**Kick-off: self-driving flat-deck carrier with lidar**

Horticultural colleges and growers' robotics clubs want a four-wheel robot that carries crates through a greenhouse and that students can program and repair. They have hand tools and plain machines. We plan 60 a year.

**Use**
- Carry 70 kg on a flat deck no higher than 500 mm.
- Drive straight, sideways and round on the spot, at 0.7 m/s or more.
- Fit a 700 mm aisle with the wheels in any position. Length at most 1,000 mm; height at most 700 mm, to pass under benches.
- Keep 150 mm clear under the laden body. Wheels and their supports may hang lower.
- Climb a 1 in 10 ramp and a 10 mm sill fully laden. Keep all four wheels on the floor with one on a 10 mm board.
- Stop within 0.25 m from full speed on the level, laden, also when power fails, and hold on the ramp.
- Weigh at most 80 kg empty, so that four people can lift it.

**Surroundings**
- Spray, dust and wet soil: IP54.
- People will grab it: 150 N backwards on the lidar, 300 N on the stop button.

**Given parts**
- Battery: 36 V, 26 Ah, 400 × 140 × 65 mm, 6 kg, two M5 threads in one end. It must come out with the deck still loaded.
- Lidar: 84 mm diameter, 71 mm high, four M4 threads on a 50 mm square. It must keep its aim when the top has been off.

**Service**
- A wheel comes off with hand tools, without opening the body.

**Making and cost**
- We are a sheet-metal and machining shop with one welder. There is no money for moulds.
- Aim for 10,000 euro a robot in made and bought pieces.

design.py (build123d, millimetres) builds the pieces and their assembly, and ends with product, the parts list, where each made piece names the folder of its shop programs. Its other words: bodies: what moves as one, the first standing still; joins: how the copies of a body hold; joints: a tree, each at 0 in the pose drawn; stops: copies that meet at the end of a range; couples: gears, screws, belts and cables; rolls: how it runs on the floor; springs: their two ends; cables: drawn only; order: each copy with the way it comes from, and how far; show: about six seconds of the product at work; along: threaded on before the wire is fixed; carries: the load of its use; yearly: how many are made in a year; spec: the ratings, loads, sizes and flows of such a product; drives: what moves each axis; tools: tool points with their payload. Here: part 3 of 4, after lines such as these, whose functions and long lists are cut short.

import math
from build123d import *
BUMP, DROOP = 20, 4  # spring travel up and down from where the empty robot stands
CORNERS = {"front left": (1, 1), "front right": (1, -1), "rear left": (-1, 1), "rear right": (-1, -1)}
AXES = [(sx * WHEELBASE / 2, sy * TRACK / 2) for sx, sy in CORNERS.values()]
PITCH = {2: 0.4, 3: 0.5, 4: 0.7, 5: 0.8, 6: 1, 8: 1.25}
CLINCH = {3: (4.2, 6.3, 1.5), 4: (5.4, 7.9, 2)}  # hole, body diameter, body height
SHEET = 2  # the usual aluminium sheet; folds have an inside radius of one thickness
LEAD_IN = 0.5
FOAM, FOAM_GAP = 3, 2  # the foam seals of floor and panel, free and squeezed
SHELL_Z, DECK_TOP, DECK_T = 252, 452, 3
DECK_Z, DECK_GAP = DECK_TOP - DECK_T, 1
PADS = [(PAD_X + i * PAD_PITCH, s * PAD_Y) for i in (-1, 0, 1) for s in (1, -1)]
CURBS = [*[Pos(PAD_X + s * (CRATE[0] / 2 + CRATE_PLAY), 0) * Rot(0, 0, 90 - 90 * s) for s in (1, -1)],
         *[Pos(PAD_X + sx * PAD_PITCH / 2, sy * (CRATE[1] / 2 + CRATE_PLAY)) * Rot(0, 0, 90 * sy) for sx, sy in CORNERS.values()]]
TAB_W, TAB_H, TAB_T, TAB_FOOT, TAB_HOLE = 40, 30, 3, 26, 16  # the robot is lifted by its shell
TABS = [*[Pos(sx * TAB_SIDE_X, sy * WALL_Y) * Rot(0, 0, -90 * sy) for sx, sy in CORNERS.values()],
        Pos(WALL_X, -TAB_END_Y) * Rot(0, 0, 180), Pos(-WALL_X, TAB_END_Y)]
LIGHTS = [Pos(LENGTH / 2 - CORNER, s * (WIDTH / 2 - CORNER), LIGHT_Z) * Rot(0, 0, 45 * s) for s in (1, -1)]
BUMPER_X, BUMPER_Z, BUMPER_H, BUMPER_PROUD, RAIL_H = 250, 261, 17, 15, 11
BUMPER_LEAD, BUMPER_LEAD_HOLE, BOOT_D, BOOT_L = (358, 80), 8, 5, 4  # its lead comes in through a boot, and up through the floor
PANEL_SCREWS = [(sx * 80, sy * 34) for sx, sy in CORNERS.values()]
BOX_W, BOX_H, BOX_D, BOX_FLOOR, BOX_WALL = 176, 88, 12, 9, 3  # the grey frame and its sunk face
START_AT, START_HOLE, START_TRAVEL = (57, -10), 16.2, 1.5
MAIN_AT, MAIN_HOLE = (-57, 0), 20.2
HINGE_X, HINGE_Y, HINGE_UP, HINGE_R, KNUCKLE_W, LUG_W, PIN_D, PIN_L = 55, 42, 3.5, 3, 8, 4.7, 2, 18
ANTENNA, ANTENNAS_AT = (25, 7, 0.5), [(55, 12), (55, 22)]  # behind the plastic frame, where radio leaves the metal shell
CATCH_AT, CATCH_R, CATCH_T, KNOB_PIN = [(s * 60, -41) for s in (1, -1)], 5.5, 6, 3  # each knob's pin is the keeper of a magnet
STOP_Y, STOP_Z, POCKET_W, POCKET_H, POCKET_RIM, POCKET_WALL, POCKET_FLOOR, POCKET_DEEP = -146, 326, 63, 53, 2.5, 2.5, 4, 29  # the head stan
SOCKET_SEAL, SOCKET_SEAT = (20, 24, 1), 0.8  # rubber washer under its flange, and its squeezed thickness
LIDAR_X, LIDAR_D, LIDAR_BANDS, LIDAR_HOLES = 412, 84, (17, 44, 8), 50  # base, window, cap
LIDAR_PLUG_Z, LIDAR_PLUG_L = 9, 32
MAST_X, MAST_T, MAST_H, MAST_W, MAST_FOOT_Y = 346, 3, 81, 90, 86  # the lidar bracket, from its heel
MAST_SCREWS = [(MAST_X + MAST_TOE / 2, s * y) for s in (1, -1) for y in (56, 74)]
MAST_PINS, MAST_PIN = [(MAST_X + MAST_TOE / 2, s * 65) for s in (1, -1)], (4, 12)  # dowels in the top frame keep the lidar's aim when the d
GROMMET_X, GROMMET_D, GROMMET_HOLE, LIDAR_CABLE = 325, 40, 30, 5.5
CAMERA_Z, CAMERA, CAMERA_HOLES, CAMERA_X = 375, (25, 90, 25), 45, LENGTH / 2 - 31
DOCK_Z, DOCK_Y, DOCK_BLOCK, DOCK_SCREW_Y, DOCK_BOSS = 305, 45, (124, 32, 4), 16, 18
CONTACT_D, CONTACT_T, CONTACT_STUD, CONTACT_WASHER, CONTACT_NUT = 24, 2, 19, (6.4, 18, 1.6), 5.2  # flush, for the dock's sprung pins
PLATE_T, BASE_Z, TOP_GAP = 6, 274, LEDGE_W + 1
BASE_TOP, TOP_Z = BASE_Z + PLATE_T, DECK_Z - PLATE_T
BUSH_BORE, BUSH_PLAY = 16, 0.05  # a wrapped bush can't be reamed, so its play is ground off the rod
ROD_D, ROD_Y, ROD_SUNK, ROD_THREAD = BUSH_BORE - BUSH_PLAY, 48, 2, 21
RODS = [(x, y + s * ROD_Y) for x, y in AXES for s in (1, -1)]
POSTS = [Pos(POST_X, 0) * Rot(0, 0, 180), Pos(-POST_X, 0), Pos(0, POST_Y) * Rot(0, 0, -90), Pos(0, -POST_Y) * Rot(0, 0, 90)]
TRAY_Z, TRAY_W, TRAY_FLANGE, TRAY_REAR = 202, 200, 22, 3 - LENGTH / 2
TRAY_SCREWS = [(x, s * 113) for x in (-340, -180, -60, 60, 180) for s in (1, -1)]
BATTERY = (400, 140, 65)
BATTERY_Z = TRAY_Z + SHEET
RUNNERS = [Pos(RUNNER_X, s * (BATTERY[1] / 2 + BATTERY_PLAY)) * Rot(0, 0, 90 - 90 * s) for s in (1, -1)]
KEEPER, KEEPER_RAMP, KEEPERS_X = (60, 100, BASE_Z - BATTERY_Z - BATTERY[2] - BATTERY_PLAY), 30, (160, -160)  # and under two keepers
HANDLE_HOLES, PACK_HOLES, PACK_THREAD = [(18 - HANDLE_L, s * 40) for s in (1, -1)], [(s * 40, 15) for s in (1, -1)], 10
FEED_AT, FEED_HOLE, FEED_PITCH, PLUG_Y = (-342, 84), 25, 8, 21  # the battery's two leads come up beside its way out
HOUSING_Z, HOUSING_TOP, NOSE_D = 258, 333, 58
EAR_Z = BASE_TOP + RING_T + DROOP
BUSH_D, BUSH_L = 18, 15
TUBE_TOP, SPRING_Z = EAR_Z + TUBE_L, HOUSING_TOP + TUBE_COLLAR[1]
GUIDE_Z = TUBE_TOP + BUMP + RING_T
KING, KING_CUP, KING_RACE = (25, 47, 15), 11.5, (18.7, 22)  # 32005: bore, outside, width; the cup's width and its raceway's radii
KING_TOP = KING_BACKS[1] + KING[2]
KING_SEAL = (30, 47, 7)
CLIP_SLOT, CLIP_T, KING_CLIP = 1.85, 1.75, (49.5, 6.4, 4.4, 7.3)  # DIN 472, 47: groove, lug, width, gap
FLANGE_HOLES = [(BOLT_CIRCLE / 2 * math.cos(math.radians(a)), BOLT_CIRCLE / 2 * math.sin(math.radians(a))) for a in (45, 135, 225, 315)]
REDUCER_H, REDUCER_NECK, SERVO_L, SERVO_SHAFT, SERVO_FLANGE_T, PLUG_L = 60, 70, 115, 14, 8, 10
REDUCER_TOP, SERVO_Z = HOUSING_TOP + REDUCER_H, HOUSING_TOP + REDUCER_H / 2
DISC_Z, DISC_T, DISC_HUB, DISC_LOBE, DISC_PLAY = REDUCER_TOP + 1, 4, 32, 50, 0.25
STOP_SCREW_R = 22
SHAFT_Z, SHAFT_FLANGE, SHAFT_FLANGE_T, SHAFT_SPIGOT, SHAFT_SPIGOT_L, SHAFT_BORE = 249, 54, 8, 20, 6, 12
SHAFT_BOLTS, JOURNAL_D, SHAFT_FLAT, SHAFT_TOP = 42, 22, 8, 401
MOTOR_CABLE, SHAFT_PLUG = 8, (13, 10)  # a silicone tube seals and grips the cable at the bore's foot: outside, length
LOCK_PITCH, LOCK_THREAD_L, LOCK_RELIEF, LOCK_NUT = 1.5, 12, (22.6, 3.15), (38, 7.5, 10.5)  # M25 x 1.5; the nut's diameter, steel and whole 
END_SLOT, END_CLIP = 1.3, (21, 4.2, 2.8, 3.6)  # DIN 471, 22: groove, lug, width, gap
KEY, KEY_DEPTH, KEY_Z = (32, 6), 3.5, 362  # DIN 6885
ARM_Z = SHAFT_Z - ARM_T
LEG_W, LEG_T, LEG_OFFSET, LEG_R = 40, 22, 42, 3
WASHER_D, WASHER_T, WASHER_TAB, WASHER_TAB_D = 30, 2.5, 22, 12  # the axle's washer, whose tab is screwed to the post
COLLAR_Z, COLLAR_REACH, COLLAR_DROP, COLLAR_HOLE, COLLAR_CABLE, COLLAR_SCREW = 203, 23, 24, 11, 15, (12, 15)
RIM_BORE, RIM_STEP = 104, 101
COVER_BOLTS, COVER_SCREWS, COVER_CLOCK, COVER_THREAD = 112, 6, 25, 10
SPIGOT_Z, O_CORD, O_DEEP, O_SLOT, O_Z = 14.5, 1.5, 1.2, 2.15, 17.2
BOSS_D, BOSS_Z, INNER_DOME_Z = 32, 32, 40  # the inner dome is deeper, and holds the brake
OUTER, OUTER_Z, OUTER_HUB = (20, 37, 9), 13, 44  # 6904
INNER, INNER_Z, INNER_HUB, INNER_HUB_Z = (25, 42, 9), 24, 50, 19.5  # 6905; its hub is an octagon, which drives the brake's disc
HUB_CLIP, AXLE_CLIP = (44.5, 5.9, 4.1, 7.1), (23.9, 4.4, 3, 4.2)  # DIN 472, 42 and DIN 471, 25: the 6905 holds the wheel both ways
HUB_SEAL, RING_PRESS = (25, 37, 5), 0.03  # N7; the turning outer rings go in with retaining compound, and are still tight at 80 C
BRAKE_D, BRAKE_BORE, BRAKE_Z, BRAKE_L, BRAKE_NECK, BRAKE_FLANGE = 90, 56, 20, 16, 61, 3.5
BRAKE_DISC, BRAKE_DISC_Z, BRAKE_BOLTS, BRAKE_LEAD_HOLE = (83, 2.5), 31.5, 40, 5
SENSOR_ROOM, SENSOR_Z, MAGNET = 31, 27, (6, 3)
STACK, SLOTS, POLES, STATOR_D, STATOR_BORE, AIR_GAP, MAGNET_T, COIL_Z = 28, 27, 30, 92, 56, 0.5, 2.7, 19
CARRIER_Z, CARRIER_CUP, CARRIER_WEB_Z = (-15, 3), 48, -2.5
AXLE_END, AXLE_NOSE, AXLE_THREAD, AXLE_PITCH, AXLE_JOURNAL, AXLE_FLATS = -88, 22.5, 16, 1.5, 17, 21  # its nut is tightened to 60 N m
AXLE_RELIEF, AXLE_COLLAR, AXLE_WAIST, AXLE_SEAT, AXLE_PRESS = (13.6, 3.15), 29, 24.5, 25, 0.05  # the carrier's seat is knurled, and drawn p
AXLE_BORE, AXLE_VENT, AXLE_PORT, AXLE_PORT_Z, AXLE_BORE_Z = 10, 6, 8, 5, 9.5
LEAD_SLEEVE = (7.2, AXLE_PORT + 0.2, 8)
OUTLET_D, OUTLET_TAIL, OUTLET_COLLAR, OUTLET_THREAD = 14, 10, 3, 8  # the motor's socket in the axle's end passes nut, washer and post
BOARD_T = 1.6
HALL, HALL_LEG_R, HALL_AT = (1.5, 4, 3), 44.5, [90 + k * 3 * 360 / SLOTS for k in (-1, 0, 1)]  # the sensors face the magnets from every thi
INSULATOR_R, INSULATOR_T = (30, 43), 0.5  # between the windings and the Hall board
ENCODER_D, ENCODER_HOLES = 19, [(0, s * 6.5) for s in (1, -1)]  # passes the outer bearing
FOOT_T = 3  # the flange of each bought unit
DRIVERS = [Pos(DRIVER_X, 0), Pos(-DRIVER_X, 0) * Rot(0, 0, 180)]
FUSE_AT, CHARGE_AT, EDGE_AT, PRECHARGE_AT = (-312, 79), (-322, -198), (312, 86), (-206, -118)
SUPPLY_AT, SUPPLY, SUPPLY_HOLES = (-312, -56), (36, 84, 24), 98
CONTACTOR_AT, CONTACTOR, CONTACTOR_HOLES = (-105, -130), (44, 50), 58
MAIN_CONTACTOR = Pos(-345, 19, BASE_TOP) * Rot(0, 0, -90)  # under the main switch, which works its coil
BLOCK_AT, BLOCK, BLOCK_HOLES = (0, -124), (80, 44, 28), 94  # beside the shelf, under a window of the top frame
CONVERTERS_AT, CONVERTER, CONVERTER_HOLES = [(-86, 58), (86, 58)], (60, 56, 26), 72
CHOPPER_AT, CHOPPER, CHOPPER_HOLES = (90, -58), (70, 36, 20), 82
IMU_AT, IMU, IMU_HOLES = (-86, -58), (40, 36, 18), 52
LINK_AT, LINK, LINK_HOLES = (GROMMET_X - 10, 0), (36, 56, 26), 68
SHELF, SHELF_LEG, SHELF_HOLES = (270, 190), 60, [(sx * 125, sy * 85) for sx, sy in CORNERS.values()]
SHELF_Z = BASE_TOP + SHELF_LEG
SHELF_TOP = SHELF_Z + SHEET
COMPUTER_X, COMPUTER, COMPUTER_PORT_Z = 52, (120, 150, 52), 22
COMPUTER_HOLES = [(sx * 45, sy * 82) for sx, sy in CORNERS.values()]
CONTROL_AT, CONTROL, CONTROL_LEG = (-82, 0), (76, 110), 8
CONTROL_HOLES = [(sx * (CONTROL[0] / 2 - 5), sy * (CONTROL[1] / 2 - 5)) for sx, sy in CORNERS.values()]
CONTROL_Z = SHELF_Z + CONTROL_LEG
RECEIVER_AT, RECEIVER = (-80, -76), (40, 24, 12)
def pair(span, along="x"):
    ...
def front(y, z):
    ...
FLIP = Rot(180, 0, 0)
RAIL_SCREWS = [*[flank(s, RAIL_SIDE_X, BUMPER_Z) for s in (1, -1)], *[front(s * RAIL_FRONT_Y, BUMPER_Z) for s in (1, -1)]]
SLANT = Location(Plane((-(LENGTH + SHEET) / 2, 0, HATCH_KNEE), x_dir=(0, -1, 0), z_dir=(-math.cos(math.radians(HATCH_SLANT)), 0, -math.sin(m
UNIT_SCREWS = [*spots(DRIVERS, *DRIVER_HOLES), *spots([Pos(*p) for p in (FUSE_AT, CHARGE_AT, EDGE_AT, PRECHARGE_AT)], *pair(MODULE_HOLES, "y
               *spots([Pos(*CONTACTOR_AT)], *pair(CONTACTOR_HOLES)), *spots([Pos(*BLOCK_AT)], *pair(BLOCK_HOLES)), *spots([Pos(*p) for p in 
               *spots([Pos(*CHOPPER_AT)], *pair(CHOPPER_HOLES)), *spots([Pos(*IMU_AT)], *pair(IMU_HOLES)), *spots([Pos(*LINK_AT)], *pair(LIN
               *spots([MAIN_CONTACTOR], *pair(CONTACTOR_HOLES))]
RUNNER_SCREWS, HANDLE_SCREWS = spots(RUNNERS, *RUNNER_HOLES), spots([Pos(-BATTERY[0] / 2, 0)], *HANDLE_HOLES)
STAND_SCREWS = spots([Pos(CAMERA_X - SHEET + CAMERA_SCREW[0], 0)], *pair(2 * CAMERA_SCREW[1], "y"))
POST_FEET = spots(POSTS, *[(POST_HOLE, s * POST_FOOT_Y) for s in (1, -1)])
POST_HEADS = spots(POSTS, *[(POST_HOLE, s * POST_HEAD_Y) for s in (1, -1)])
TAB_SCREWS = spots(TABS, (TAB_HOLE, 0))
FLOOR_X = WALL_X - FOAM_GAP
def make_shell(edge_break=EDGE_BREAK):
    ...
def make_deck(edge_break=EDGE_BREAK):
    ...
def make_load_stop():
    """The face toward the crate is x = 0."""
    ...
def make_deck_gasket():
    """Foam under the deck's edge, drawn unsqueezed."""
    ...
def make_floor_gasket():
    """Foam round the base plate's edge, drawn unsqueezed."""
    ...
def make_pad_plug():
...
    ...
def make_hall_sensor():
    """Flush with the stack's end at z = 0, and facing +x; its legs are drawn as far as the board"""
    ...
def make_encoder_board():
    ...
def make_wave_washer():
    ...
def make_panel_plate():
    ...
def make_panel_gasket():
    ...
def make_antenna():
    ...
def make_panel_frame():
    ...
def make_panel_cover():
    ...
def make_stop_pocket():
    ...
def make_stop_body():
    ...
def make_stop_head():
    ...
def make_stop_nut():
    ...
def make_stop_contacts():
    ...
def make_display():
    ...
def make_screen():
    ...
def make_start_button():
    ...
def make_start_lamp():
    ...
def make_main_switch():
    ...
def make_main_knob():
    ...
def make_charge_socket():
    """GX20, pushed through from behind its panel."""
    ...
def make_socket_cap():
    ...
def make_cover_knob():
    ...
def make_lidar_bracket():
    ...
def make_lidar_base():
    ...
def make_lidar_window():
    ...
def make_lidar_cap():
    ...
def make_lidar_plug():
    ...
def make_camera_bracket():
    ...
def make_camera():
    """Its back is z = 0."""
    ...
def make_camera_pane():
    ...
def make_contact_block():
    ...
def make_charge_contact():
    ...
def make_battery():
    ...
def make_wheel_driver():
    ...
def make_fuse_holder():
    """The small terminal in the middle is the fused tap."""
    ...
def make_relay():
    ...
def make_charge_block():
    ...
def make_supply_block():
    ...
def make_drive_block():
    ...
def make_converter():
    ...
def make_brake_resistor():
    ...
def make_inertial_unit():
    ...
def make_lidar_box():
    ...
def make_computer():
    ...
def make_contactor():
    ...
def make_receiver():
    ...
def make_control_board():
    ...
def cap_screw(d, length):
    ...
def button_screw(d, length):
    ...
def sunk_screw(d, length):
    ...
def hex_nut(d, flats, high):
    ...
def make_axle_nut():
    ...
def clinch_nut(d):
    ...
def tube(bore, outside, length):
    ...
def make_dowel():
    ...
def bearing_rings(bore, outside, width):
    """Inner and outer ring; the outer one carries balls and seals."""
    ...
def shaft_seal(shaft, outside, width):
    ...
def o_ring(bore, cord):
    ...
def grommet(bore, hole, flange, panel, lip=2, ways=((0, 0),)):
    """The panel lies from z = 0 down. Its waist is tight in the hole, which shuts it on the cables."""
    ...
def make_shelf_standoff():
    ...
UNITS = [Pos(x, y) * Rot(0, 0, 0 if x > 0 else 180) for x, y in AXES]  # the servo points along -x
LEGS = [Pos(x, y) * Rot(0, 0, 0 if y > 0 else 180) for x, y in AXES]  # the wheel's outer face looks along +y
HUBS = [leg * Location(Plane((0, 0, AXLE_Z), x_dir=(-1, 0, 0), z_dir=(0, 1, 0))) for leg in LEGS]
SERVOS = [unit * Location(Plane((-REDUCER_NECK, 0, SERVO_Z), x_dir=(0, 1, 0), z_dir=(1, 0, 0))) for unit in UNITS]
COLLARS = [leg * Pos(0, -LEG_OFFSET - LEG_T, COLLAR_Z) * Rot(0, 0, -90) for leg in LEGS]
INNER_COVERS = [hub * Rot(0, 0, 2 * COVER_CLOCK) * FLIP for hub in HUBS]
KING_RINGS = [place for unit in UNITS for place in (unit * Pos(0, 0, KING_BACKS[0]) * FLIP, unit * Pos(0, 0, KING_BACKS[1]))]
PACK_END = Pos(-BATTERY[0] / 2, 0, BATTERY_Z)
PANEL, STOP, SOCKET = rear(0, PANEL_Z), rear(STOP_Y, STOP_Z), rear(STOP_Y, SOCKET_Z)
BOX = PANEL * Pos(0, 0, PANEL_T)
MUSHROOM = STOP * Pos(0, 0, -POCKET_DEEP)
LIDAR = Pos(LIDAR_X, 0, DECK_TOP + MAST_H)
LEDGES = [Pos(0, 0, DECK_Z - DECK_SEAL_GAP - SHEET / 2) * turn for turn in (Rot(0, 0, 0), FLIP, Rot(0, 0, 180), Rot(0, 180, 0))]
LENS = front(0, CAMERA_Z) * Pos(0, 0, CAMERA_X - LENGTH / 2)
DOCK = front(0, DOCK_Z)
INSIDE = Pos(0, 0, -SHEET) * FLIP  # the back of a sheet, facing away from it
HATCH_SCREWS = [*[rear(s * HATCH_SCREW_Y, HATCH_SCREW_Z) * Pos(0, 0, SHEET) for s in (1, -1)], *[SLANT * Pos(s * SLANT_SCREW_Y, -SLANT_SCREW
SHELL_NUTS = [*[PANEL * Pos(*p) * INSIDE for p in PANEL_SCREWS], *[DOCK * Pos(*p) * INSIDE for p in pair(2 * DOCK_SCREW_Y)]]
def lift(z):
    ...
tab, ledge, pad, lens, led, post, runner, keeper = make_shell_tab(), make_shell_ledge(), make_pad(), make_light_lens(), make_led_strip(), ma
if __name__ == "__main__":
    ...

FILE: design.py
    rod, guide_tube, guide, ring, spring, housing = make_guide_rod(), make_guide_tube(), make_spring_guide(), make_stop_ring(), make_spring(), make_steering_housing()
    shaft, disc, lock_nut, key, liner, bush = make_steering_shaft(), make_limit_disc(), make_lock_nut(), make_key(), make_cable_liner(), tube(BUSH_BORE, BUSH_D, BUSH_L)
    cup, cone, king_seal, bore_clip, shaft_clip = make_steering_cup(), make_steering_cone(), shaft_seal(*KING_SEAL), bore_circlip(*KING_CLIP), shaft_circlip(*END_CLIP)
    reducer, reducer_output, reducer_input, servo, servo_stator, servo_rotor = make_reducer_case(), make_reducer_output(), make_reducer_input(), make_servo_case(), make_servo_stator(), make_servo_rotor()
    leg_plate, leg_post, collar, collar_grommet = make_leg_plate(), make_leg_post(), make_cable_collar(), grommet(MOTOR_CABLE, COLLAR_HOLE, 15, SHEET, 1.5)
    tyre, rim, outer_cover, inner_cover, axle, carrier = make_tyre(), make_rim(), make_outer_cover(), make_inner_cover(), make_axle(), make_stator_carrier()
    stack, windings, yoke, magnets, hall, encoder = make_stator_stack(), make_stator_windings(), make_rotor_yoke(), make_rotor_magnets(), make_hall_board(), make_encoder_board()
    insulator, hall_sensor, brake, brake_disc, motor_socket, motor_plug = make_hall_insulator(), make_hall_sensor(), make_brake_body(), make_brake_disc(), make_motor_socket(), make_motor_plug()
    (outer_inner, outer_outer), (inner_inner, inner_outer), hub_seal, wave = bearing_rings(*OUTER), bearing_rings(*INNER), shaft_seal(*HUB_SEAL), make_wave_washer()
    outer_o, inner_o, magnet = o_ring(RIM_STEP - 2 * O_CORD, O_CORD), o_ring(RIM_BORE - 2 * O_CORD, O_CORD), tube(0, *MAGNET)
    sensor_magnet, axle_washer, axle_nut, hub_clip, axle_clip = tube(0, *MAGNET), make_axle_washer(), make_axle_nut(), bore_circlip(*HUB_CLIP), shaft_circlip(*AXLE_CLIP)
    shaft_plug, pad_plug, antenna, mast_pin, load_stop = tube(MOTOR_CABLE, *SHAFT_PLUG), make_pad_plug(), make_antenna(), make_dowel(), make_load_stop()
    driver, converter, relay, standoff, board_standoff = make_wheel_driver(), make_converter(), make_relay(), make_shelf_standoff(), tube(3, CLINCH[3][0], CONTROL_LEG)
    contact, contact_nut, knob, pin = make_charge_contact(), hex_nut(6, 10, CONTACT_NUT), make_cover_knob(), tube(0, PIN_D, PIN_L)
    nut3, nut4, wiper, lead_sleeve, contact_washer = clinch_nut(3), clinch_nut(4), make_wiper(), tube(*LEAD_SLEEVE), tube(*CONTACT_WASHER)
    cap2x6, cap3x6, cap4x8, cap4x10, cap4x16, cap5x8, cap5x16, cap5x70 = (cap_screw(*size) for size in ((2, 6), (3, 6), (4, 8), (4, 10), (4, 16), (5, 8), (5, 16), (5, 70)))
    button3x6, button4x8, button4x12, button5x10 = button_screw(3, 6), button_screw(4, 8), button_screw(4, 12), button_screw(5, 10)
    sunk4x10, sunk4x12, sunk6x20, sunk8x25 = sunk_screw(4, 10), sunk_screw(4, 12), sunk_screw(6, 20), sunk_screw(8, 25)
    assembly = Compound(children=[
        lift(BASE_Z) * make_base_plate(),  # Base plate-1
        Pos(-FLOOR_X, STOP_Y, BASE_Z) * make_socket_well(),  # Socket well-1
        lift(BASE_Z) * make_floor_gasket(),  # Floor gasket-1
        lift(TOP_Z) * make_top_frame(),  # Top frame-1
        *[lift(BASE_TOP) * place * post for place in POSTS],  # Frame post
        *[Pos(x, y, TOP_Z) * INSIDE * nut4 for x, y in POST_HEADS],  # Post nut
        *[Pos(x, y, BASE_TOP + SHEET) * cap4x8 for x, y in POST_FEET],  # Post foot screw
        *[Pos(x, y, DECK_Z) * sunk4x12 for x, y in POST_HEADS],  # Post head screw
        lift(TRAY_Z) * make_battery_tray(),  # Battery tray-1
        *[Pos(x, y, BASE_Z) * INSIDE * button4x8 for x, y in TRAY_SCREWS],  # Tray screw
        lift(BATTERY_Z) * make_battery(),  # Battery-1
        PACK_END * make_battery_handle(),  # Battery handle-1
        *[PACK_END * Pos(-SHEET, y, z) * Rot(0, -90, 0) * button5x10 for y, z in PACK_HOLES],  # Pack screw
        *[Pos(x, y, BATTERY_Z + SHEET) * nut4 for x, y in HANDLE_SCREWS],  # Handle nut
        *[Pos(x, y, TRAY_Z) * FLIP * button4x8 for x, y in HANDLE_SCREWS],  # Handle screw
        *[lift(BATTERY_Z) * place * runner for place in RUNNERS],  # Battery runner
        *[Pos(x, 0, BASE_Z) * keeper for x in KEEPERS_X],  # Battery keeper
        *[Pos(x, y, BATTERY_Z + SHEET) * nut4 for x, y in RUNNER_SCREWS],  # Runner nut
        *[Pos(x, y, TRAY_Z) * FLIP * button4x8 for x, y in RUNNER_SCREWS],  # Runner screw
        Pos(SLANT.position) * make_hatch(),  # Hatch-1
        *[place * lift(-SHEET) * INSIDE * nut4 for place in HATCH_SCREWS],  # Hatch nut
        *[place * button4x8 for place in HATCH_SCREWS],  # Hatch screw

        lift(SHELL_Z) * make_shell(),  # Shell-1
        *[lift(BASE_TOP) * place * tab for place in TABS],  # Shell tab
        *[Pos(x, y, BASE_TOP + TAB_T) * cap4x8 for x, y in TAB_SCREWS],  # Tab screw
        *[place * nut4 for place in SHELL_NUTS],  # Shell nut
        *[place * ledge for place in LEDGES],  # Shell ledge
        lift(DECK_Z) * make_deck(),  # Deck-1
        *[lift(DECK_TOP) * place * load_stop for place in CURBS],  # Load stop
        lift(DECK_Z) * make_deck_gasket(),  # Deck gasket-1
        *[Pos(x, y, DECK_TOP) * sunk4x10 for x, y in PADS],  # Deck screw
        *[Pos(x, y, DECK_TOP) * pad for x, y in PADS],  # Pad
        *[Pos(x, y, DECK_TOP) * pad_plug for x, y in PADS],  # Pad plug
        *[place * lens for place in LIGHTS],  # Light lens
        *[place * led for place in LIGHTS],  # LED strip
        lift(BUMPER_Z) * make_bumper_rail(),  # Bumper rail-1
        *[place * INSIDE * nut3 for place in RAIL_SCREWS],  # Rail nut
        *[place * lift(SHEET) * button3x6 for place in RAIL_SCREWS],  # Rail screw
        lift(BUMPER_Z) * make_safety_edge(),  # Safety edge-1

        PANEL * make_panel_plate(),  # Panel plate-1
        BOX * make_panel_frame(),  # Panel frame-1
        BOX * lift(FOAM_GAP - FOAM) * make_panel_gasket(),  # Panel gasket-1
        *[BOX * Pos(x, y, BOX_FLOOR - BOX_WALL) * antenna for x, y in ANTENNAS_AT],  # Antenna
        *[BOX * Pos(x, y, BOX_D - 5) * cap4x16 for x, y in PANEL_SCREWS],  # Panel screw
        BOX * lift(BOX_D) * make_panel_cover(),  # Panel cover-1
        *[BOX * Pos(x - PIN_L / 2, HINGE_Y, BOX_D + HINGE_UP) * Rot(0, 90, 0) * pin for x in (HINGE_X, -HINGE_X)],  # Hinge pin
        *[BOX * Pos(x, y, BOX_D + CATCH_T) * knob for x, y in CATCH_AT],  # Cover knob
        *[BOX * Pos(x, y, BOX_D - MAGNET[1]) * magnet for x, y in CATCH_AT],  # Catch magnet
        BOX * lift(BOX_FLOOR - BOX_WALL) * make_display(),  # Display-1
        BOX * lift(BOX_FLOOR - BOX_WALL) * make_screen(),  # Screen-1
        BOX * Pos(*START_AT, BOX_FLOOR) * make_start_button(),  # Start button-1
        BOX * Pos(*START_AT, BOX_FLOOR) * make_start_lamp(),  # Start lamp-1
        BOX * Pos(*START_AT, BOX_FLOOR - BOX_WALL) * FLIP * hex_nut(16, 19, 2.5),  # Start button nut-1
        BOX * Pos(*MAIN_AT, BOX_FLOOR) * make_main_switch(),  # Main switch-1
        BOX * Pos(*MAIN_AT, BOX_FLOOR) * make_main_knob(),  # Main switch knob-1
        BOX * Pos(*MAIN_AT, BOX_FLOOR - BOX_WALL) * FLIP * hex_nut(20, 24, 3),  # Main switch nut-1
        STOP * make_stop_pocket(),  # Stop pocket-1
        MUSHROOM * make_stop_body(),  # Stop button body-1
        MUSHROOM * make_stop_head(),  # Stop button head-1
        MUSHROOM * lift(2 - POCKET_FLOOR) * make_stop_nut(),  # Stop button nut-1
        MUSHROOM * make_stop_contacts(),  # Stop button contacts-1
        SOCKET * lift(-SHEET - SOCKET_SEAT) * make_charge_socket(),  # Charge socket-1
        SOCKET * lift(-SHEET - SOCKET_SEAT) * tube(*SOCKET_SEAL),  # Socket seal-1
        SOCKET * hex_nut(20, 23, 2),  # Socket nut-1
        SOCKET * lift(3 - SOCKET_SEAT) * make_socket_cap(),  # Socket cap-1

        Pos(MAST_X, 0, DECK_TOP) * make_lidar_bracket(),  # Lidar bracket-1
        *[Pos(x, y, DECK_TOP + MAST_T) * button4x12 for x, y in MAST_SCREWS],  # Bracket screw
        *[Pos(x, y, TOP_Z) * mast_pin for x, y in MAST_PINS],  # Bracket dowel
        LIDAR * make_lidar_base(),  # Lidar base-1
        LIDAR * lift(LIDAR_BANDS[0]) * make_lidar_window(),  # Lidar window-1
        LIDAR * lift(sum(LIDAR_BANDS[:2])) * make_lidar_cap(),  # Lidar cap-1
        LIDAR * Pos(-LIDAR_D / 2 - 6, 0, LIDAR_PLUG_Z) * Rot(0, -90, 0) * make_lidar_plug(),  # Lidar plug-1
        *[LIDAR * Pos(sx * LIDAR_HOLES / 2, sy * LIDAR_HOLES / 2, -MAST_T) * FLIP * button4x8 for sx, sy in CORNERS.values()],  # Lidar screw
        Pos(GROMMET_X, 0, DECK_TOP) * grommet(LIDAR_CABLE, GROMMET_HOLE, GROMMET_D, DECK_T, 3),  # Deck grommet-1
        Pos(CAMERA_X - SHEET, 0, BASE_TOP) * make_camera_bracket(),  # Camera bracket-1
        *[Pos(x, y, BASE_TOP + SHEET) * cap4x8 for x, y in STAND_SCREWS],  # Stand screw
        LENS * make_camera(),  # Depth camera-1
        *[LENS * Pos(*p) * INSIDE * cap3x6 for p in pair(CAMERA_HOLES)],  # Camera screw
        front(0, CAMERA_Z) * lift(-2 * SHEET) * make_camera_pane(),  # Camera pane-1
        DOCK * make_contact_block(),  # Contact block-1
        *[DOCK * Pos(x, y, DOCK_BLOCK[2]) * sunk4x10 for x, y in pair(2 * DOCK_SCREW_Y)],  # Block screw
        *[DOCK * Pos(x, y, DOCK_BLOCK[2] - CONTACT_T) * contact for x, y in pair(2 * DOCK_Y)],  # Charge contact
        *[DOCK * Pos(x, y, -2) * INSIDE * contact_washer for x, y in pair(2 * DOCK_Y)],  # Contact washer
        *[DOCK * Pos(x, y, -2 - CONTACT_WASHER[2] - n * CONTACT_NUT) * INSIDE * contact_nut for n in (0, 1) for x, y in pair(2 * DOCK_Y)],  # Contact nut

        Pos(*FEED_AT, BASE_TOP) * grommet(5, FEED_HOLE, 30, PLATE_T, ways=pair(FEED_PITCH, "y")),  # Feed grommet-1
        Pos(*BUMPER_LEAD, BASE_TOP) * grommet(3, BUMPER_LEAD_HOLE, 12, PLATE_T),  # Bumper grommet-1
        *[lift(BASE_TOP) * place * driver for place in DRIVERS],  # Wheel driver
        Pos(*FUSE_AT, BASE_TOP) * make_fuse_holder(),  # Fuse holder-1
        MAIN_CONTACTOR * make_contactor(),  # Main contactor-1
        Pos(*SUPPLY_AT, BASE_TOP) * make_supply_block(),  # Supply block-1
        Pos(*CONTACTOR_AT, BASE_TOP) * make_contactor(),  # Contactor-1
        Pos(*BLOCK_AT, BASE_TOP) * make_drive_block(),  # Drive block-1
        Pos(*CHARGE_AT, BASE_TOP) * make_charge_block(),  # Charge block-1
        Pos(*PRECHARGE_AT, BASE_TOP) * relay,  # Precharge relay-1
        Pos(*EDGE_AT, BASE_TOP) * relay,  # Edge relay-1
        Pos(*CONVERTERS_AT[0], BASE_TOP) * converter,  # Converter 12 V-1
        Pos(*CONVERTERS_AT[1], BASE_TOP) * converter,  # Converter 19 V-1
        Pos(*CHOPPER_AT, BASE_TOP) * make_brake_resistor(),  # Brake resistor-1
        Pos(*IMU_AT, BASE_TOP) * make_inertial_unit(),  # Inertial unit-1
        Pos(*LINK_AT, BASE_TOP) * make_lidar_box(),  # Lidar box-1
        *[Pos(x, y, BASE_TOP + FOOT_T) * cap4x8 for x, y in UNIT_SCREWS],  # Unit screw
        *[Pos(x, y, BASE_TOP) * standoff for x, y in SHELF_HOLES],  # Shelf standoff
        lift(SHELF_Z) * make_shelf(),  # Shelf-1
        *[Pos(x, y, SHELF_TOP) * cap4x8 for x, y in SHELF_HOLES],  # Shelf screw
        Pos(COMPUTER_X, 0, SHELF_TOP) * make_computer(),  # Computer-1
        *[Pos(COMPUTER_X + x, y, SHELF_TOP) * INSIDE * nut4 for x, y in COMPUTER_HOLES],  # Computer nut
        *[Pos(COMPUTER_X + x, y, SHELF_TOP + FOOT_T) * cap4x8 for x, y in COMPUTER_HOLES],  # Computer screw
        Pos(*CONTROL_AT, CONTROL_Z) * make_control_board(),  # Control board-1
        *[Pos(*CONTROL_AT, SHELF_Z) * Pos(*p) * board_standoff for p in CONTROL_HOLES],  # Board standoff
        *[Pos(*CONTROL_AT, CONTROL_Z + BOARD_T) * Pos(*p) * cap3x6 for p in CONTROL_HOLES],  # Board screw
        Pos(*RECEIVER_AT, SHELF_TOP) * make_receiver(),  # Receiver-1

        *[Pos(x, y, BASE_TOP - ROD_SUNK) * rod for x, y in RODS],  # Guide rod
        *[Pos(x, y, BASE_Z) * FLIP * sunk6x20 for x, y in RODS],  # Rod foot screw
        *[Pos(x, y, DECK_Z) * sunk6x20 for x, y in RODS],  # Rod head screw
        *[Pos(x, y, z) * ring for z in (BASE_TOP, TUBE_TOP + BUMP) for x, y in RODS],  # Stop ring
        *[Pos(x, y, BASE_TOP) * wiper for x, y in AXES],  # Wiper
        *[Pos(x, y, SPRING_Z) * spring for x, y in RODS],  # Spring
        *[Pos(x, y, GUIDE_Z) * guide for x, y in RODS],  # Spring guide
        *[unit * lift(HOUSING_Z) * housing for unit in UNITS],  # Steering housing
        *[Pos(x, y, EAR_Z) * guide_tube for x, y in RODS],  # Guide tube
        *[Pos(x, y, EAR_Z + LEAD_IN) * bush for x, y in RODS],  # Lower bush
        *[Pos(x, y, TUBE_TOP - BUSH_DEEP) * bush for x, y in RODS],  # Upper bush
        *[place * cup for place in KING_RINGS],  # Steering bearing outer ring
        *[place * cone for place in KING_RINGS],  # Steering bearing inner ring
        *[place * lift(-CLIP_T) * bore_clip for place in KING_RINGS],  # Bore circlip
        *[unit * lift(HOUSING_Z + LEAD_IN) * king_seal for unit in UNITS],  # Steering seal
        *[unit * lift(SHAFT_Z) * shaft for unit in UNITS],  # Steering shaft
        *[unit * lift(SHAFT_Z - 2) * shaft_plug for unit in UNITS],  # Shaft cable seal
        *[unit * lift(SHAFT_TOP) * liner for unit in UNITS],  # Cable liner
        *[unit * lift(KING_TOP) * lock_nut for unit in UNITS],  # Lock nut
        *[unit * Pos(JOURNAL_D / 2 - KEY_DEPTH, 0, KEY_Z) * Rot(0, 90, 0) * key for unit in UNITS],  # Key
        *[unit * lift(HOUSING_TOP) * reducer for unit in UNITS],  # Reducer case
        *[unit * lift(HOUSING_TOP) * reducer_output for unit in UNITS],  # Reducer output
        *[place * reducer_input for place in SERVOS],  # Reducer input
        *[unit * Pos(x, y, REDUCER_TOP) * cap5x70 for unit in UNITS for x, y in FLANGE_HOLES],  # Reducer screw
        *[place * servo for place in SERVOS],  # Servo case
        *[place * servo_stator for place in SERVOS],  # Servo stator
        *[place * servo_rotor for place in SERVOS],  # Servo rotor
        *[place * Pos(x, y, -SERVO_FLANGE_T) * FLIP * cap5x16 for place in SERVOS for x, y in FLANGE_HOLES],  # Servo screw
        *[unit * lift(DISC_Z) * disc for unit in UNITS],  # Limit disc
        *[unit * lift(DISC_Z + DISC_T) * Rot(0, 0, 90) * shaft_clip for unit in UNITS],  # Shaft circlip
        *[unit * Pos(STOP_SCREW_R, 0, REDUCER_TOP) * cap5x8 for unit in UNITS],  # Stop screw

        *[leg * lift(ARM_Z) * leg_plate for leg in LEGS],  # Leg plate
        *[leg * Pos(x, y, ARM_Z) * FLIP * sunk6x20 for leg in LEGS for x, y in SHAFT_HOLES],  # Shaft screw
        *[hub * lift(-LEG_OFFSET) * leg_post for hub in HUBS],  # Leg post
        *[leg * Pos(x, y, SHAFT_Z) * sunk8x25 for leg in LEGS for x, y in LEG_BOLTS],  # Leg screw
        *[place * collar for place in COLLARS],  # Cable collar
        *[place * Pos(COLLAR_CABLE, 0) * collar_grommet for place in COLLARS],  # Collar grommet
        *[hub * Pos(x, y, -LEG_OFFSET - LEG_T) * INSIDE * button4x8 for hub in HUBS for x, y in COLLAR_SCREWS],  # Collar screw
        *[hub * axle for hub in HUBS],  # Axle
        *[hub * lift(AXLE_END) * FLIP * motor_socket for hub in HUBS],  # Motor socket
        *[hub * lift(AXLE_END - OUTLET_COLLAR) * Rot(0, 180, 0) * motor_plug for hub in HUBS],  # Motor plug
        *[hub * lift(-LEG_OFFSET - LEG_T - WASHER_T) * axle_washer for hub in HUBS],  # Axle washer
        *[hub * Pos(0, WASHER_TAB, -LEG_OFFSET - LEG_T - WASHER_T) * FLIP * button4x8 for hub in HUBS],  # Washer screw
        *[hub * lift(-LEG_OFFSET - LEG_T - WASHER_T) * FLIP * axle_nut for hub in HUBS],  # Axle nut
        *[hub * Pos(0, AXLE_WAIST / 2 + 1, AXLE_PORT_Z) * Rot(90, 0, 0) * lead_sleeve for hub in HUBS],  # Lead sleeve
        *[hub * carrier for hub in HUBS],  # Stator carrier
        *[hub * stack for hub in HUBS],  # Stator stack
        *[hub * windings for hub in HUBS],  # Stator windings
        *[hub * Rot(0, 0, a) * Pos(HALL_LEG_R, 0, STACK / 2) * hall_sensor for hub in HUBS for a in HALL_AT],  # Hall sensor
        *[hub * lift(COIL_Z) * insulator for hub in HUBS],  # Hall insulator
        *[hub * lift(COIL_Z + INSULATOR_T) * hall for hub in HUBS],  # Hall board
        *[hub * FLIP * brake for hub in HUBS],  # Brake body
        *[place * lift(BRAKE_DISC_Z) * brake_disc for place in INNER_COVERS],  # Brake disc
        *[hub * Pos(x, y, CARRIER_WEB_Z) * cap4x16 for hub in HUBS for x, y in BRAKE_HOLES],  # Brake screw
        *[hub * lift(AXLE_NOSE) * encoder for hub in HUBS],  # Encoder board
        *[hub * Pos(x, y, AXLE_NOSE + BOARD_T) * cap2x6 for hub in HUBS for x, y in ENCODER_HOLES],  # Encoder screw
        *[hub * lift(OUTER_Z) * outer_inner for hub in HUBS],  # Outer bearing inner ring
        *[hub * lift(OUTER_Z) * outer_outer for hub in HUBS],  # Outer bearing outer ring
        *[hub * lift(-INNER_TOP) * inner_inner for hub in HUBS],  # Inner bearing inner ring
        *[hub * lift(-INNER_TOP) * inner_outer for hub in HUBS],  # Inner bearing outer ring
        *[hub * lift(-INNER_Z) * hub_clip for hub in HUBS],  # Hub circlip
        *[hub * lift(-INNER_TOP) * FLIP * axle_clip for hub in HUBS],  # Axle circlip
        *[hub * rim for hub in HUBS],  # Rim
        *[hub * tyre for hub in HUBS],  # Tyre
        *[hub * yoke for hub in HUBS],  # Rotor yoke
        *[hub * magnets for hub in HUBS],  # Rotor magnets
        *[hub * outer_cover for hub in HUBS],  # Outer cover
        *[place * inner_cover for place in INNER_COVERS],  # Inner cover
        *[hub * Pos(x, y, FLANGE_Z) * cap4x10 for hub in HUBS for x, y in COVER_HOLES],  # Outer cover screw
        *[hub * Pos(x, y, -FLANGE_Z) * FLIP * cap4x10 for hub in HUBS for x, y in COVER_HOLES],  # Inner cover screw
        *[hub * lift(O_Z) * outer_o for hub in HUBS],  # Outer O-ring
        *[hub * lift(-O_Z) * inner_o for hub in HUBS],  # Inner O-ring
        *[hub * lift(-INNER_DOME_Z) * hub_seal for hub in HUBS],  # Hub seal
        *[hub * lift(WAVE_Z) * wave for hub in HUBS],  # Wave washer
        *[hub * lift(SENSOR_Z) * sensor_magnet for hub in HUBS],  # Encoder magnet
    ])


# ================================================================ product
def made(folder, material, finish, **more):
    return {"folder": folder, "material": material, "finish": finish, **more}


def bought(name, material, finish, grams, *threads, **more):
    return {"bought": name, "material": material, "finish": finish, "grams": grams, **({"threads": list(threads)} if threads else {}), **more}


def thread(d, start, end, pitch=None, male=False):
    return {"male": male, "d": d, "pitch": pitch or PITCH[d], "from": list(start), "to": list(end)}


def standard(name, *pieces, **more):
    return {piece: {"bought": name, **more} for piece in pieces}


SHEET_AL, BAR_AL = "aluminium 5052-H32", "aluminium 6061-T6"
WHITE, BLACK, ANODISED = "#eceae0 paint", "#1e1e20 paint", "#1c1c1e anodised"
MOTOR = "frameless outer-rotor hub motor 104 x 28, 27 slots with 3 sensor notches, 30 poles, 36 V 250 W, 6.5 N m"
BRAKE = "slim spring-applied brake 8 N m, 24 V 12 W, 90 x 16, for an octagon of 50"
CONNECTOR = "hybrid motor connector M14, 3 x 20 A and 10 signal contacts, IP67"
SERVO = "servo motor 60 mm, 36 V 400 W, 1.27 N m, with battery-less multi-turn absolute encoder and built-in CAN drive"
REDUCER = "right-angle hollow-shaft reducer 60 mm, 10:1"
KING_BEARING = "taper roller bearing 32005, 25 x 47 x 15"
OUTER_BEARING, INNER_BEARING = "ball bearing 6904-2RS C3, 20 x 37 x 9", "ball bearing 6905-2RS C3, 25 x 42 x 9"
SCANNER = "16-line lidar 12 V 10 W, Ethernet"
# The three panel switches are sold with their sealing washers, which are left out
STOP_BUTTON = "emergency stop button 22 mm, 30 mm head, twist release, 2 NC"
START_BUTTON = "panel push button 16 mm, momentary, 3 A, lit green 12 V"
MAIN_SWITCH = "panel selector switch 20 mm, 2 positions, maintained, 1 NO, 48 V DC 1 A"
CHARGE_SOCKET = "GX aviation connector, 20 mm panel socket, 4 pins, 250 V, 10 A, with cap"
DISPLAY = "serial display module 2.8 inch, 5 V 0.6 W"

PIECES = {
    "Base plate": made("base_plate", BAR_AL, "aluminium"),
    "Top frame": made("top_frame", BAR_AL, "aluminium"),
    "Frame post": made("frame_post", SHEET_AL, "aluminium"),
    "Battery tray": made("battery_tray", SHEET_AL, "#c9c9c0 paint"),
    "Battery runner": made("battery_runner", SHEET_AL, "aluminium"),
    "Battery handle": made("battery_handle", SHEET_AL, "aluminium"),
    "Battery keeper": made("battery_keeper", "ASA", "black plastic"),
    "Hatch": made("hatch", SHEET_AL, "#5c5c58 paint"),
    "Socket well": made("socket_well", "ASA", "black plastic"),
    "Shelf": made("shelf", SHEET_AL, "aluminium"),
    "Shell": made("shell", SHEET_AL, WHITE),
    "Shell tab": made("shell_tab", SHEET_AL, WHITE),
    "Shell ledge": made("shell_ledge", SHEET_AL, WHITE),
    "Deck": made("deck", SHEET_AL, WHITE),
    "Load stop": made("load_stop", SHEET_AL, WHITE),
    "Pad": made("pad", "rubber EPDM", "#35322f rubber"),
    "Pad plug": made("pad_plug", "rubber EPDM", "#35322f rubber"),
    "Light lens": made("light_lens", "resin", "#4dffb0 plastic"),
    "Bumper rail": made("bumper_rail", SHEET_AL, "aluminium"),
    "Panel plate": made("panel_plate", SHEET_AL, BLACK),
    "Panel frame": made("panel_frame", "resin", "#9a9e98 plastic"),
    "Panel cover": made("panel_cover", "resin", "clear"),
    "Stop pocket": made("stop_pocket", "ASA", "black plastic"),
    "Lidar bracket": made("lidar_bracket", "mild steel S235", BLACK),
    "Camera bracket": made("camera_bracket", SHEET_AL, "aluminium"),
    "Camera pane": made("camera_pane", "acrylic", "clear"),
    "Contact block": made("contact_block", "ASA", "black plastic"),
    "Charge contact": made("charge_contact", "brass C360", "nickel"),
    "Guide rod": made("guide_rod", "hardened shaft steel", "ground steel"),
    "Guide tube": made("guide_tube", "aluminium 7075-T6", "aluminium"),
    "Stop ring": made("stop_ring", "rubber NBR", "black rubber"),
    "Wiper": made("wiper", "rubber NBR", "black rubber"),
    "Spring": made("spring", "spring steel", "blackened steel"),
    "Spring guide": made("spring_guide", "acetal (POM)", "white plastic"),
    "Steering housing": made("steering_housing", BAR_AL, ANODISED),
    "Steering shaft": made("steering_shaft", "alloy steel 42CrMo4", "zinc steel"),
    "Limit disc": made("limit_disc", "steel C45", "zinc steel"),
    "Leg plate": made("leg_plate", BAR_AL, ANODISED),
    "Leg post": made("leg_post", BAR_AL, ANODISED),
    "Cable collar": made("cable_collar", SHEET_AL, ANODISED),
    "Axle": made("axle", "alloy steel 42CrMo4", "zinc steel"),
    "Axle washer": made("axle_washer", "mild steel S235", "zinc steel"),
    "Stator carrier": made("stator_carrier", BAR_AL, "aluminium"),
    "Rim": made("rim", BAR_AL, "aluminium"),
    "Outer cover": made("outer_cover", BAR_AL, ANODISED),
    "Inner cover": made("inner_cover", BAR_AL, ANODISED),
    "Hall insulator": made("hall_insulator", "PET", "white plastic"),
    "Hall board": made("hall_board", "FR4", "green"),
    "Encoder board": made("encoder_board", "FR4", "green"),
    "Control board": made("control_board", "FR4", "green"),

    "Tyre": bought("airless tyre 210 x 52", "rubber", "#2a2724 rubber", 850),
    "Stator stack": bought(MOTOR, "laminated silicon steel", "steel", 510),
    "Stator windings": bought(MOTOR, "copper", "copper", 270),
    "Rotor yoke": bought(MOTOR, "steel", "steel", 195),
    "Rotor magnets": bought(MOTOR, "neodymium", "nickel", 160),
    "Hall sensor": bought("Hall latch DRV5013AD, flat TO-92, 5 V", "epoxy", "black plastic", 0.1),
    "Brake body": bought(BRAKE, "steel and copper", "zinc steel", 470, *[thread(4, (x, y, -CARRIER_Z[0]), (x, y, BRAKE_FLANGE - CARRIER_Z[0])) for x, y in BRAKE_HOLES]),
    "Brake disc": bought(BRAKE, "steel with friction linings", "dark grey paint", 35),
    "Motor socket": bought(CONNECTOR, "brass, nickel plated", "nickel", 9, thread(OUTLET_D, (0, 0, OUTLET_COLLAR), (0, 0, OUTLET_COLLAR + OUTLET_THREAD), 1, True)),
    "Motor plug": bought("angled plug M14 on 1 m of torsion-rated hybrid cable, 3 x 1.5 and 10 x 0.14 mm2, IP67", "pur", "black plastic", 20, thread(OUTLET_D, (0, 0, 0), (0, 0, OUTLET_THREAD), 1)),
    "Outer bearing outer ring": bought(OUTER_BEARING, "bearing steel 100Cr6", "ground steel", 24),
    "Outer bearing inner ring": bought(OUTER_BEARING, "bearing steel 100Cr6", "ground steel", 13),
    "Inner bearing outer ring": bought(INNER_BEARING, "bearing steel 100Cr6", "ground steel", 27),
    "Inner bearing inner ring": bought(INNER_BEARING, "bearing steel 100Cr6", "ground steel", 15),
    "Hub circlip": bought("bore circlip DIN 472 42 x 1.75, groove 44.5 x 1.85", "spring steel", "blackened spring steel", 5.4, flexible=True),
    "Axle circlip": bought("shaft circlip DIN 471 25 x 1.2, groove 23.9 x 1.3", "spring steel", "blackened spring steel", 1.8, flexible=True),
    "Hub seal": bought("rotary shaft seal 25 x 37 x 5, type A, nbr", "rubber", "black rubber", 7),
    "Wave washer": bought("wave spring washer 20 x 28 x 0.3, for 20 mm shaft, 40 N", "spring steel", "bright steel", 0.7, flexible=True),
    "Servo case": bought(SERVO, "aluminium", BLACK, 650),
    "Servo stator": bought(SERVO, "laminated silicon steel and copper", "copper", 500),
    "Servo rotor": bought(SERVO, "steel with neodymium magnets", "steel", 300),
    "Reducer case": bought(REDUCER, "aluminium", "#3f6fb0 paint", 850, *[thread(5, (-REDUCER_NECK, y, REDUCER_H / 2 + z), (11 - REDUCER_NECK, y, REDUCER_H / 2 + z)) for y, z in FLANGE_HOLES],
                           thread(5, (STOP_SCREW_R, 0, REDUCER_H), (STOP_SCREW_R, 0, REDUCER_H - 11))),
    "Reducer output": bought(REDUCER, "steel", "steel", 340),
    "Reducer input": bought(REDUCER, "steel", "steel", 100),
    "Steering bearing outer ring": bought(KING_BEARING, "bearing steel 100Cr6", "ground steel", 36),
    "Steering bearing inner ring": bought(KING_BEARING, "bearing steel 100Cr6", "ground steel", 74),
    "Steering seal": bought("rotary shaft seal 30 x 47 x 7, type A, nbr", "rubber", "black rubber", 16),
    "Bore circlip": bought("bore circlip DIN 472 47 x 1.75, groove 49.5 x 1.85", "spring steel", "blackened spring steel", 6.5, flexible=True),
    "Shaft circlip": bought("shaft circlip DIN 471 22 x 1.2, groove 21 x 1.3", "spring steel", "blackened spring steel", 1.5, flexible=True),
    "Lock nut": bought("slotted lock nut with nylon insert, GUK M25 x 1.5, 38 x 10.5", "steel", "zinc steel", 38, thread(KING[0], (0, 0, 0), (0, 0, LOCK_NUT[1]), LOCK_PITCH)),
    "Key": bought("parallel key DIN6885 A 6 x 6 x 32, steel C45", "steel C45", "bright steel", 8.7),
    "Lower bush": bought("wrapped composite bush 16 x 18 x 15", "steel, bronze and ptfe", "bronze", 6),
    "Upper bush": bought("wrapped composite bush 16 x 18 x 15", "steel, bronze and ptfe", "bronze", 6),
    "Cable liner": bought("flanged plain bush 10 x 12 x 10, flange 18, plastic", "filled pa6 with solid lubricant", "dark grey plastic", 0.7),
    "Deck gasket": bought("self-adhesive closed-cell EPDM foam sealing tape 5 x 5, 2.4 m", "foam", "grey foam", 9),
    "Panel gasket": bought("self-adhesive closed-cell EPDM foam sealing tape 3 x 3, 0.43 m", "foam", "grey foam", 0.6),
    "Floor gasket": bought("closed-cell EPDM foam sealing strip 6 x 3, 2.4 m", "foam", "grey foam", 6),
    "Shaft cable seal": bought("silicone tube 8 x 13, 10 long", "silicone", "white rubber", 1),
    "Lead sleeve": bought("silicone sleeving 8.2 x 7.2, 8 long", "silicone", "white rubber", 0.1),
    "Contact washer": bought("large washer DIN 9021 M6, 6.4 x 18 x 1.6, brass", "brass", "brass", 3),
    "Collar grommet": bought("rubber grommet for an 11 mm hole, 8 mm cable, 2 mm panel", "rubber", "black rubber", 0.5),
    "Deck grommet": bought("rubber cable entry grommet for a 30 mm hole, 5.5 mm cable, 3 mm panel", "rubber", "black rubber", 8),
    "Feed grommet": bought("rubber cable entry grommet for a 25 mm hole, two 5 mm cables, 6 mm panel", "rubber", "black rubber", 6),
    "Bumper grommet": bought("rubber cable entry grommet for an 8 mm hole, 3 mm cable, 6 mm panel", "rubber", "black rubber", 0.7),
    # The belly tray is a drained stone guard and is not sealed: the pack and its plug are.
    "Battery": bought("lithium-ion battery pack 36 V 26 Ah, 400 x 140 x 65, IP65, with sealed plug, protection board and thermistor", "cells in an aluminium case", "#2f5fa8 paint", 6000,
                      *[thread(5, (-BATTERY[0] / 2, y, z), (PACK_THREAD - BATTERY[0] / 2, y, z)) for y, z in PACK_HOLES]),
    "Wheel driver": bought("dual hub motor servo driver 24 to 48 V, 2 x 15 A, 30 A peak, CAN, with enable input and two 24 V brake outputs", "aluminium", BLACK, 430),
    "Fuse holder": bought("MIDI fuse holder with fuse 58 V 40 A, and a tap behind it with blade fuse 58 V 2 A", "pa6", "red plastic", 45),
    "Main contactor": bought("sealed DC contactor 60 V 100 A, coil 36 V 4 W for 27 to 48 V, with coil suppressor", "pa6 and copper", "black plastic", 190),
    "Supply block": bought("two-pole distribution block 60 A, with blade fuses 58 V: 2 x 5 A", "pa6 and brass", "grey plastic", 130),
    "Drive block": bought("two-pole distribution block 60 A, with blade fuses 58 V: 2 x 25 A, 4 x 15 A", "pa6 and brass", "grey plastic", 140),
    "Charge block": bought("charging block 60 V 10 A, with 15 A fuse, two blocking diodes and a charger-present contact", "pa6 and brass", "grey plastic", 60),
    "Contactor": bought("sealed DC contactor 60 V 100 A, coil 12 V 4 W, with auxiliary contact", "pa6 and copper", "black plastic", 190),
    "Precharge relay": bought("precharge relay 60 V with 22 ohm 25 W resistor, coil 12 V 0.5 W", "pa6 and copper", "black plastic", 55),
    "Edge relay": bought("safety edge relay for 8k2 edges, 12 V 1 W, force-guided contacts", "pa6 and copper", "yellow plastic", 60),
    "Converter 12 V": bought("isolated DC converter 36 V to 12 V 6 A", "aluminium", "aluminium", 190),
    "Converter 19 V": bought("isolated DC converter 36 V to 19 V 5 A", "aluminium", "aluminium", 190),
    "Brake resistor": bought("shunt regulator 44 V with braking resistor 5 ohm 50 W", "aluminium", "gold anodised aluminium", 110),
    "Inertial unit": bought("six-axis inertial sensor 5 V, USB", "aluminium", "orange paint", 45),
    "Lidar box": bought("lidar interface box 12 V, Ethernet", "aluminium", "aluminium", 90),
    "Computer": bought("fanless industrial computer 19 V 35 W, 8 GB, 128 GB, Wi-Fi, CAN, digital inputs", "aluminium", "dark grey paint", 1300),
    "Receiver": bought("radio control receiver 2.4 GHz, 5 V", "abs", "black plastic", 15),
    "Antenna": bought("self-adhesive flat antenna 2.4 GHz, 25 x 7, with coaxial lead", "fr4", "black plastic", 0.3),
    "Shelf standoff": bought("hexagon standoff M4 x 60, male-female, 7 across flats, brass", "brass", "brass", 21,
                             thread(4, (0, 0, 0), (0, 0, -PLATE_T), male=True), thread(4, (0, 0, SHELF_LEG), (0, 0, SHELF_LEG - 10))),
    "Lidar base": bought(SCANNER, "aluminium", "aluminium", 330, *[thread(4, (sx * LIDAR_HOLES / 2, sy * LIDAR_HOLES / 2, 0), (sx * LIDAR_HOLES / 2, sy * LIDAR_HOLES / 2, 8)) for sx, sy in CORNERS.values()]),
    "Lidar window": bought(SCANNER, "polycarbonate", "#1c2a26 plastic", 300),
    "Lidar cap": bought(SCANNER, "aluminium", "#e6e6e6 paint", 90),
    "Lidar plug": bought(SCANNER, "pa6", "black plastic", 15),
    "Depth camera": bought("stereo depth camera 90 x 25 x 25, USB 5 V", "aluminium", "aluminium", 72, *[thread(3, (x, 0, 0), (x, 0, 5)) for x, _ in pair(CAMERA_HOLES)]),
    "Safety edge": bought("pressure-sensitive safety edge 17 x 15, 8k2, self-adhesive", "rubber EPDM", "#2a2a2c rubber", 160),
    "LED strip": bought("flexible LED strip 12 V 1 W, green, self-adhesive", "silicone", "white plastic", 3),
    "Display": bought(DISPLAY, "fr4", "green", 30),

    "Screen": bought(DISPLAY, "glass", "#6f8fd0 plastic", 15),
    "Start button": bought(START_BUTTON, "stainless steel 304", "stainless steel", 14, thread(16, (0, 0, 0), (0, 0, -15), 1, True)),
    "Start lamp": bought(START_BUTTON, "polycarbonate", "#20e060 plastic", 1),
    "Start button nut": bought("thin panel nut M16x1, hexagon 19, 2.5 thick, brass", "brass", "nickel", 2.4, thread(16, (0, 0, 0), (0, 0, 2.5), 1)),
    "Main switch": bought(MAIN_SWITCH, "pa6", "black plastic", 34, thread(20, (0, 0, 0), (0, 0, -14), 1.5, True)),
    "Main switch knob": bought(MAIN_SWITCH, "pa6", "black plastic", 1),
    "Main switch nut": bought("thin panel nut M20x1.5, hexagon 24, 3 thick, brass", "brass", "nickel", 4.6, thread(20, (0, 0, 0), (0, 0, 3), 1.5)),
    "Stop button body": bought(STOP_BUTTON, "pa6", "black plastic", 14, thread(22, (0, 0, -13), (0, 0, -0.5), 1.5, True)),
    "Stop button head": bought(STOP_BUTTON, "pa6", "red plastic", 9),
    "Stop button nut": bought(STOP_BUTTON, "pa6", "grey plastic", 4, thread(22, (0, 0, -8), (0, 0, -2), 1.5)),
    "Stop button contacts": bought(STOP_BUTTON, "pa6", "grey plastic", 28),
    "Charge socket": bought(CHARGE_SOCKET, "zinc alloy, nickel plated", "nickel", 19, thread(20, (0, 0, 0), (0, 0, 13), 1, True)),
    "Socket nut": bought(CHARGE_SOCKET, "brass, nickel plated", "black paint", 2.4, thread(20, (0, 0, 0), (0, 0, 2), 1)),
    "Socket cap": bought(CHARGE_SOCKET, "pa6", "black plastic", 4, thread(20, (0, 0, 0), (0, 0, 8), 1)),
    "Socket seal": bought("flat sealing washer 20 x 24 x 1, EPDM", "rubber EPDM", "black rubber", 0.2),
    "Cover knob": bought("pull knob 9 x 10 with pin 3 x 6", "steel", "blackened steel", 4),
    "Encoder magnet": bought("neodymium disc magnet 6 x 3, diametrically magnetised", "neodymium", "nickel", 0.6),
    **standard("ORING 98x1.5", "Outer O-ring"), **standard("ORING 101x1.5", "Inner O-ring"),
    **standard("MAGNET 6x3", "Catch magnet"),
    **standard("ISO2338 2x18", "Hinge pin"), **standard("ISO2338 4x12", "Bracket dowel"),
    **standard("ISO10511 M16x1.5", "Axle nut", finish="zinc steel"), **standard("ISO4032 M6", "Contact nut"),
    **standard("CLINCH M3", "Rail nut"), **standard("CLINCH M4", "Post nut", "Runner nut", "Handle nut", "Hatch nut", "Shell nut", "Computer nut"),
    **standard("STANDOFF M3x8", "Board standoff"),
    # Screws in wheels, legs, steering units, frame and lidar bracket go in with medium threadlocker. A rod is held by a screw in its head while its foot screw, with strong threadlocker, is tightened.
    **standard("ISO4762 M2x6", "Encoder screw", finish="stainless steel"), **standard("ISO4762 M3x6", "Camera screw", "Board screw"),
    **standard("ISO4762 M4x8", "Post foot screw", "Tab screw", "Unit screw", "Stand screw", "Shelf screw", "Computer screw"),
    **standard("ISO4762 M4x10", "Outer cover screw", "Inner cover screw", finish="zinc steel"), **standard("ISO4762 M4x16", "Panel screw", "Brake screw"),
    **standard("ISO4762 M5x8", "Stop screw"), **standard("ISO4762 M5x16", "Servo screw"), **standard("ISO4762 M5x70", "Reducer screw"),
    **standard("ISO7380 M3x6", "Rail screw"), **standard("ISO7380 M5x10", "Pack screw"), **standard("ISO7380 M4x8", "Washer screw", finish="zinc steel"), **standard("ISO7380 M4x12", "Bracket screw", finish="blackened steel"),
    **standard("ISO7380 M4x8", "Tray screw", "Runner screw", "Handle screw", "Hatch screw", "Lidar screw", "Collar screw", finish="blackened steel"),
    **standard("ISO10642 M4x10", "Deck screw", "Block screw"), **standard("ISO10642 M4x12", "Post head screw"),
    **standard("ISO10642 M6x20", "Rod foot screw", "Rod head screw", "Shaft screw"), **standard("ISO10642 M8x25", "Leg screw"),
}

# Copies of a piece at each corner, where there is more than one.
PER_CORNER = {"Guide rod": 2, "Guide tube": 2, "Spring": 2, "Lower bush": 2, "Upper bush": 2, "Steering bearing outer ring": 2, "Steering bearing inner ring": 2, "Bore circlip": 2, "Reducer screw": 4,
              "Servo screw": 4, "Shaft screw": 4, "Leg screw": 2, "Collar screw": 2, "Encoder screw": 2, "Hall sensor": 3, "Brake screw": 4, "Outer cover screw": COVER_SCREWS, "Inner cover screw": COVER_SCREWS}


def at(k, *names):
    """The copies of these pieces at corner k."""
    return [f"{name}-{k * PER_CORNER.get(name, 1) + i + 1}" for name in names for i in range(PER_CORNER.get(name, 1))]


def copies(name, last, first=1):
    return [f"{name}-{i}" for i in range(first, last + 1)]


def point(place, *p):
    return [round(v, 3) for v in (place * Pos(*p)).position]


def way(place, *v):
    return [round(b - a, 6) for a, b in zip(place.position, (place * Pos(*v)).position)]


def put(names, source=None, travel=30):
    return {"put": [names] if isinstance(names, str) else names, **({"from": list(source), "travel": travel} if source else {})}


def group(name, *steps):
    return {"group": name, "steps": list(steps)}


ABOVE, BELOW, AHEAD, BEHIND = (0, 0, 1), (0, 0, -1), (1, 0, 0), (-1, 0, 0)
BODIES = {"frame": [], "panel cover": ["Panel cover-1", *copies("Cover knob", 2)], "stop button": ["Stop button head-1"], "start button": ["Start lamp-1"], "main switch": ["Main switch knob-1"]}
JOINTS, JOINS, STOPS, COUPLES, DRIVES, SPRINGS, WHEEL_STEPS, CARRIAGE_STEPS, LEG_STEPS = ([] for _ in range(9))
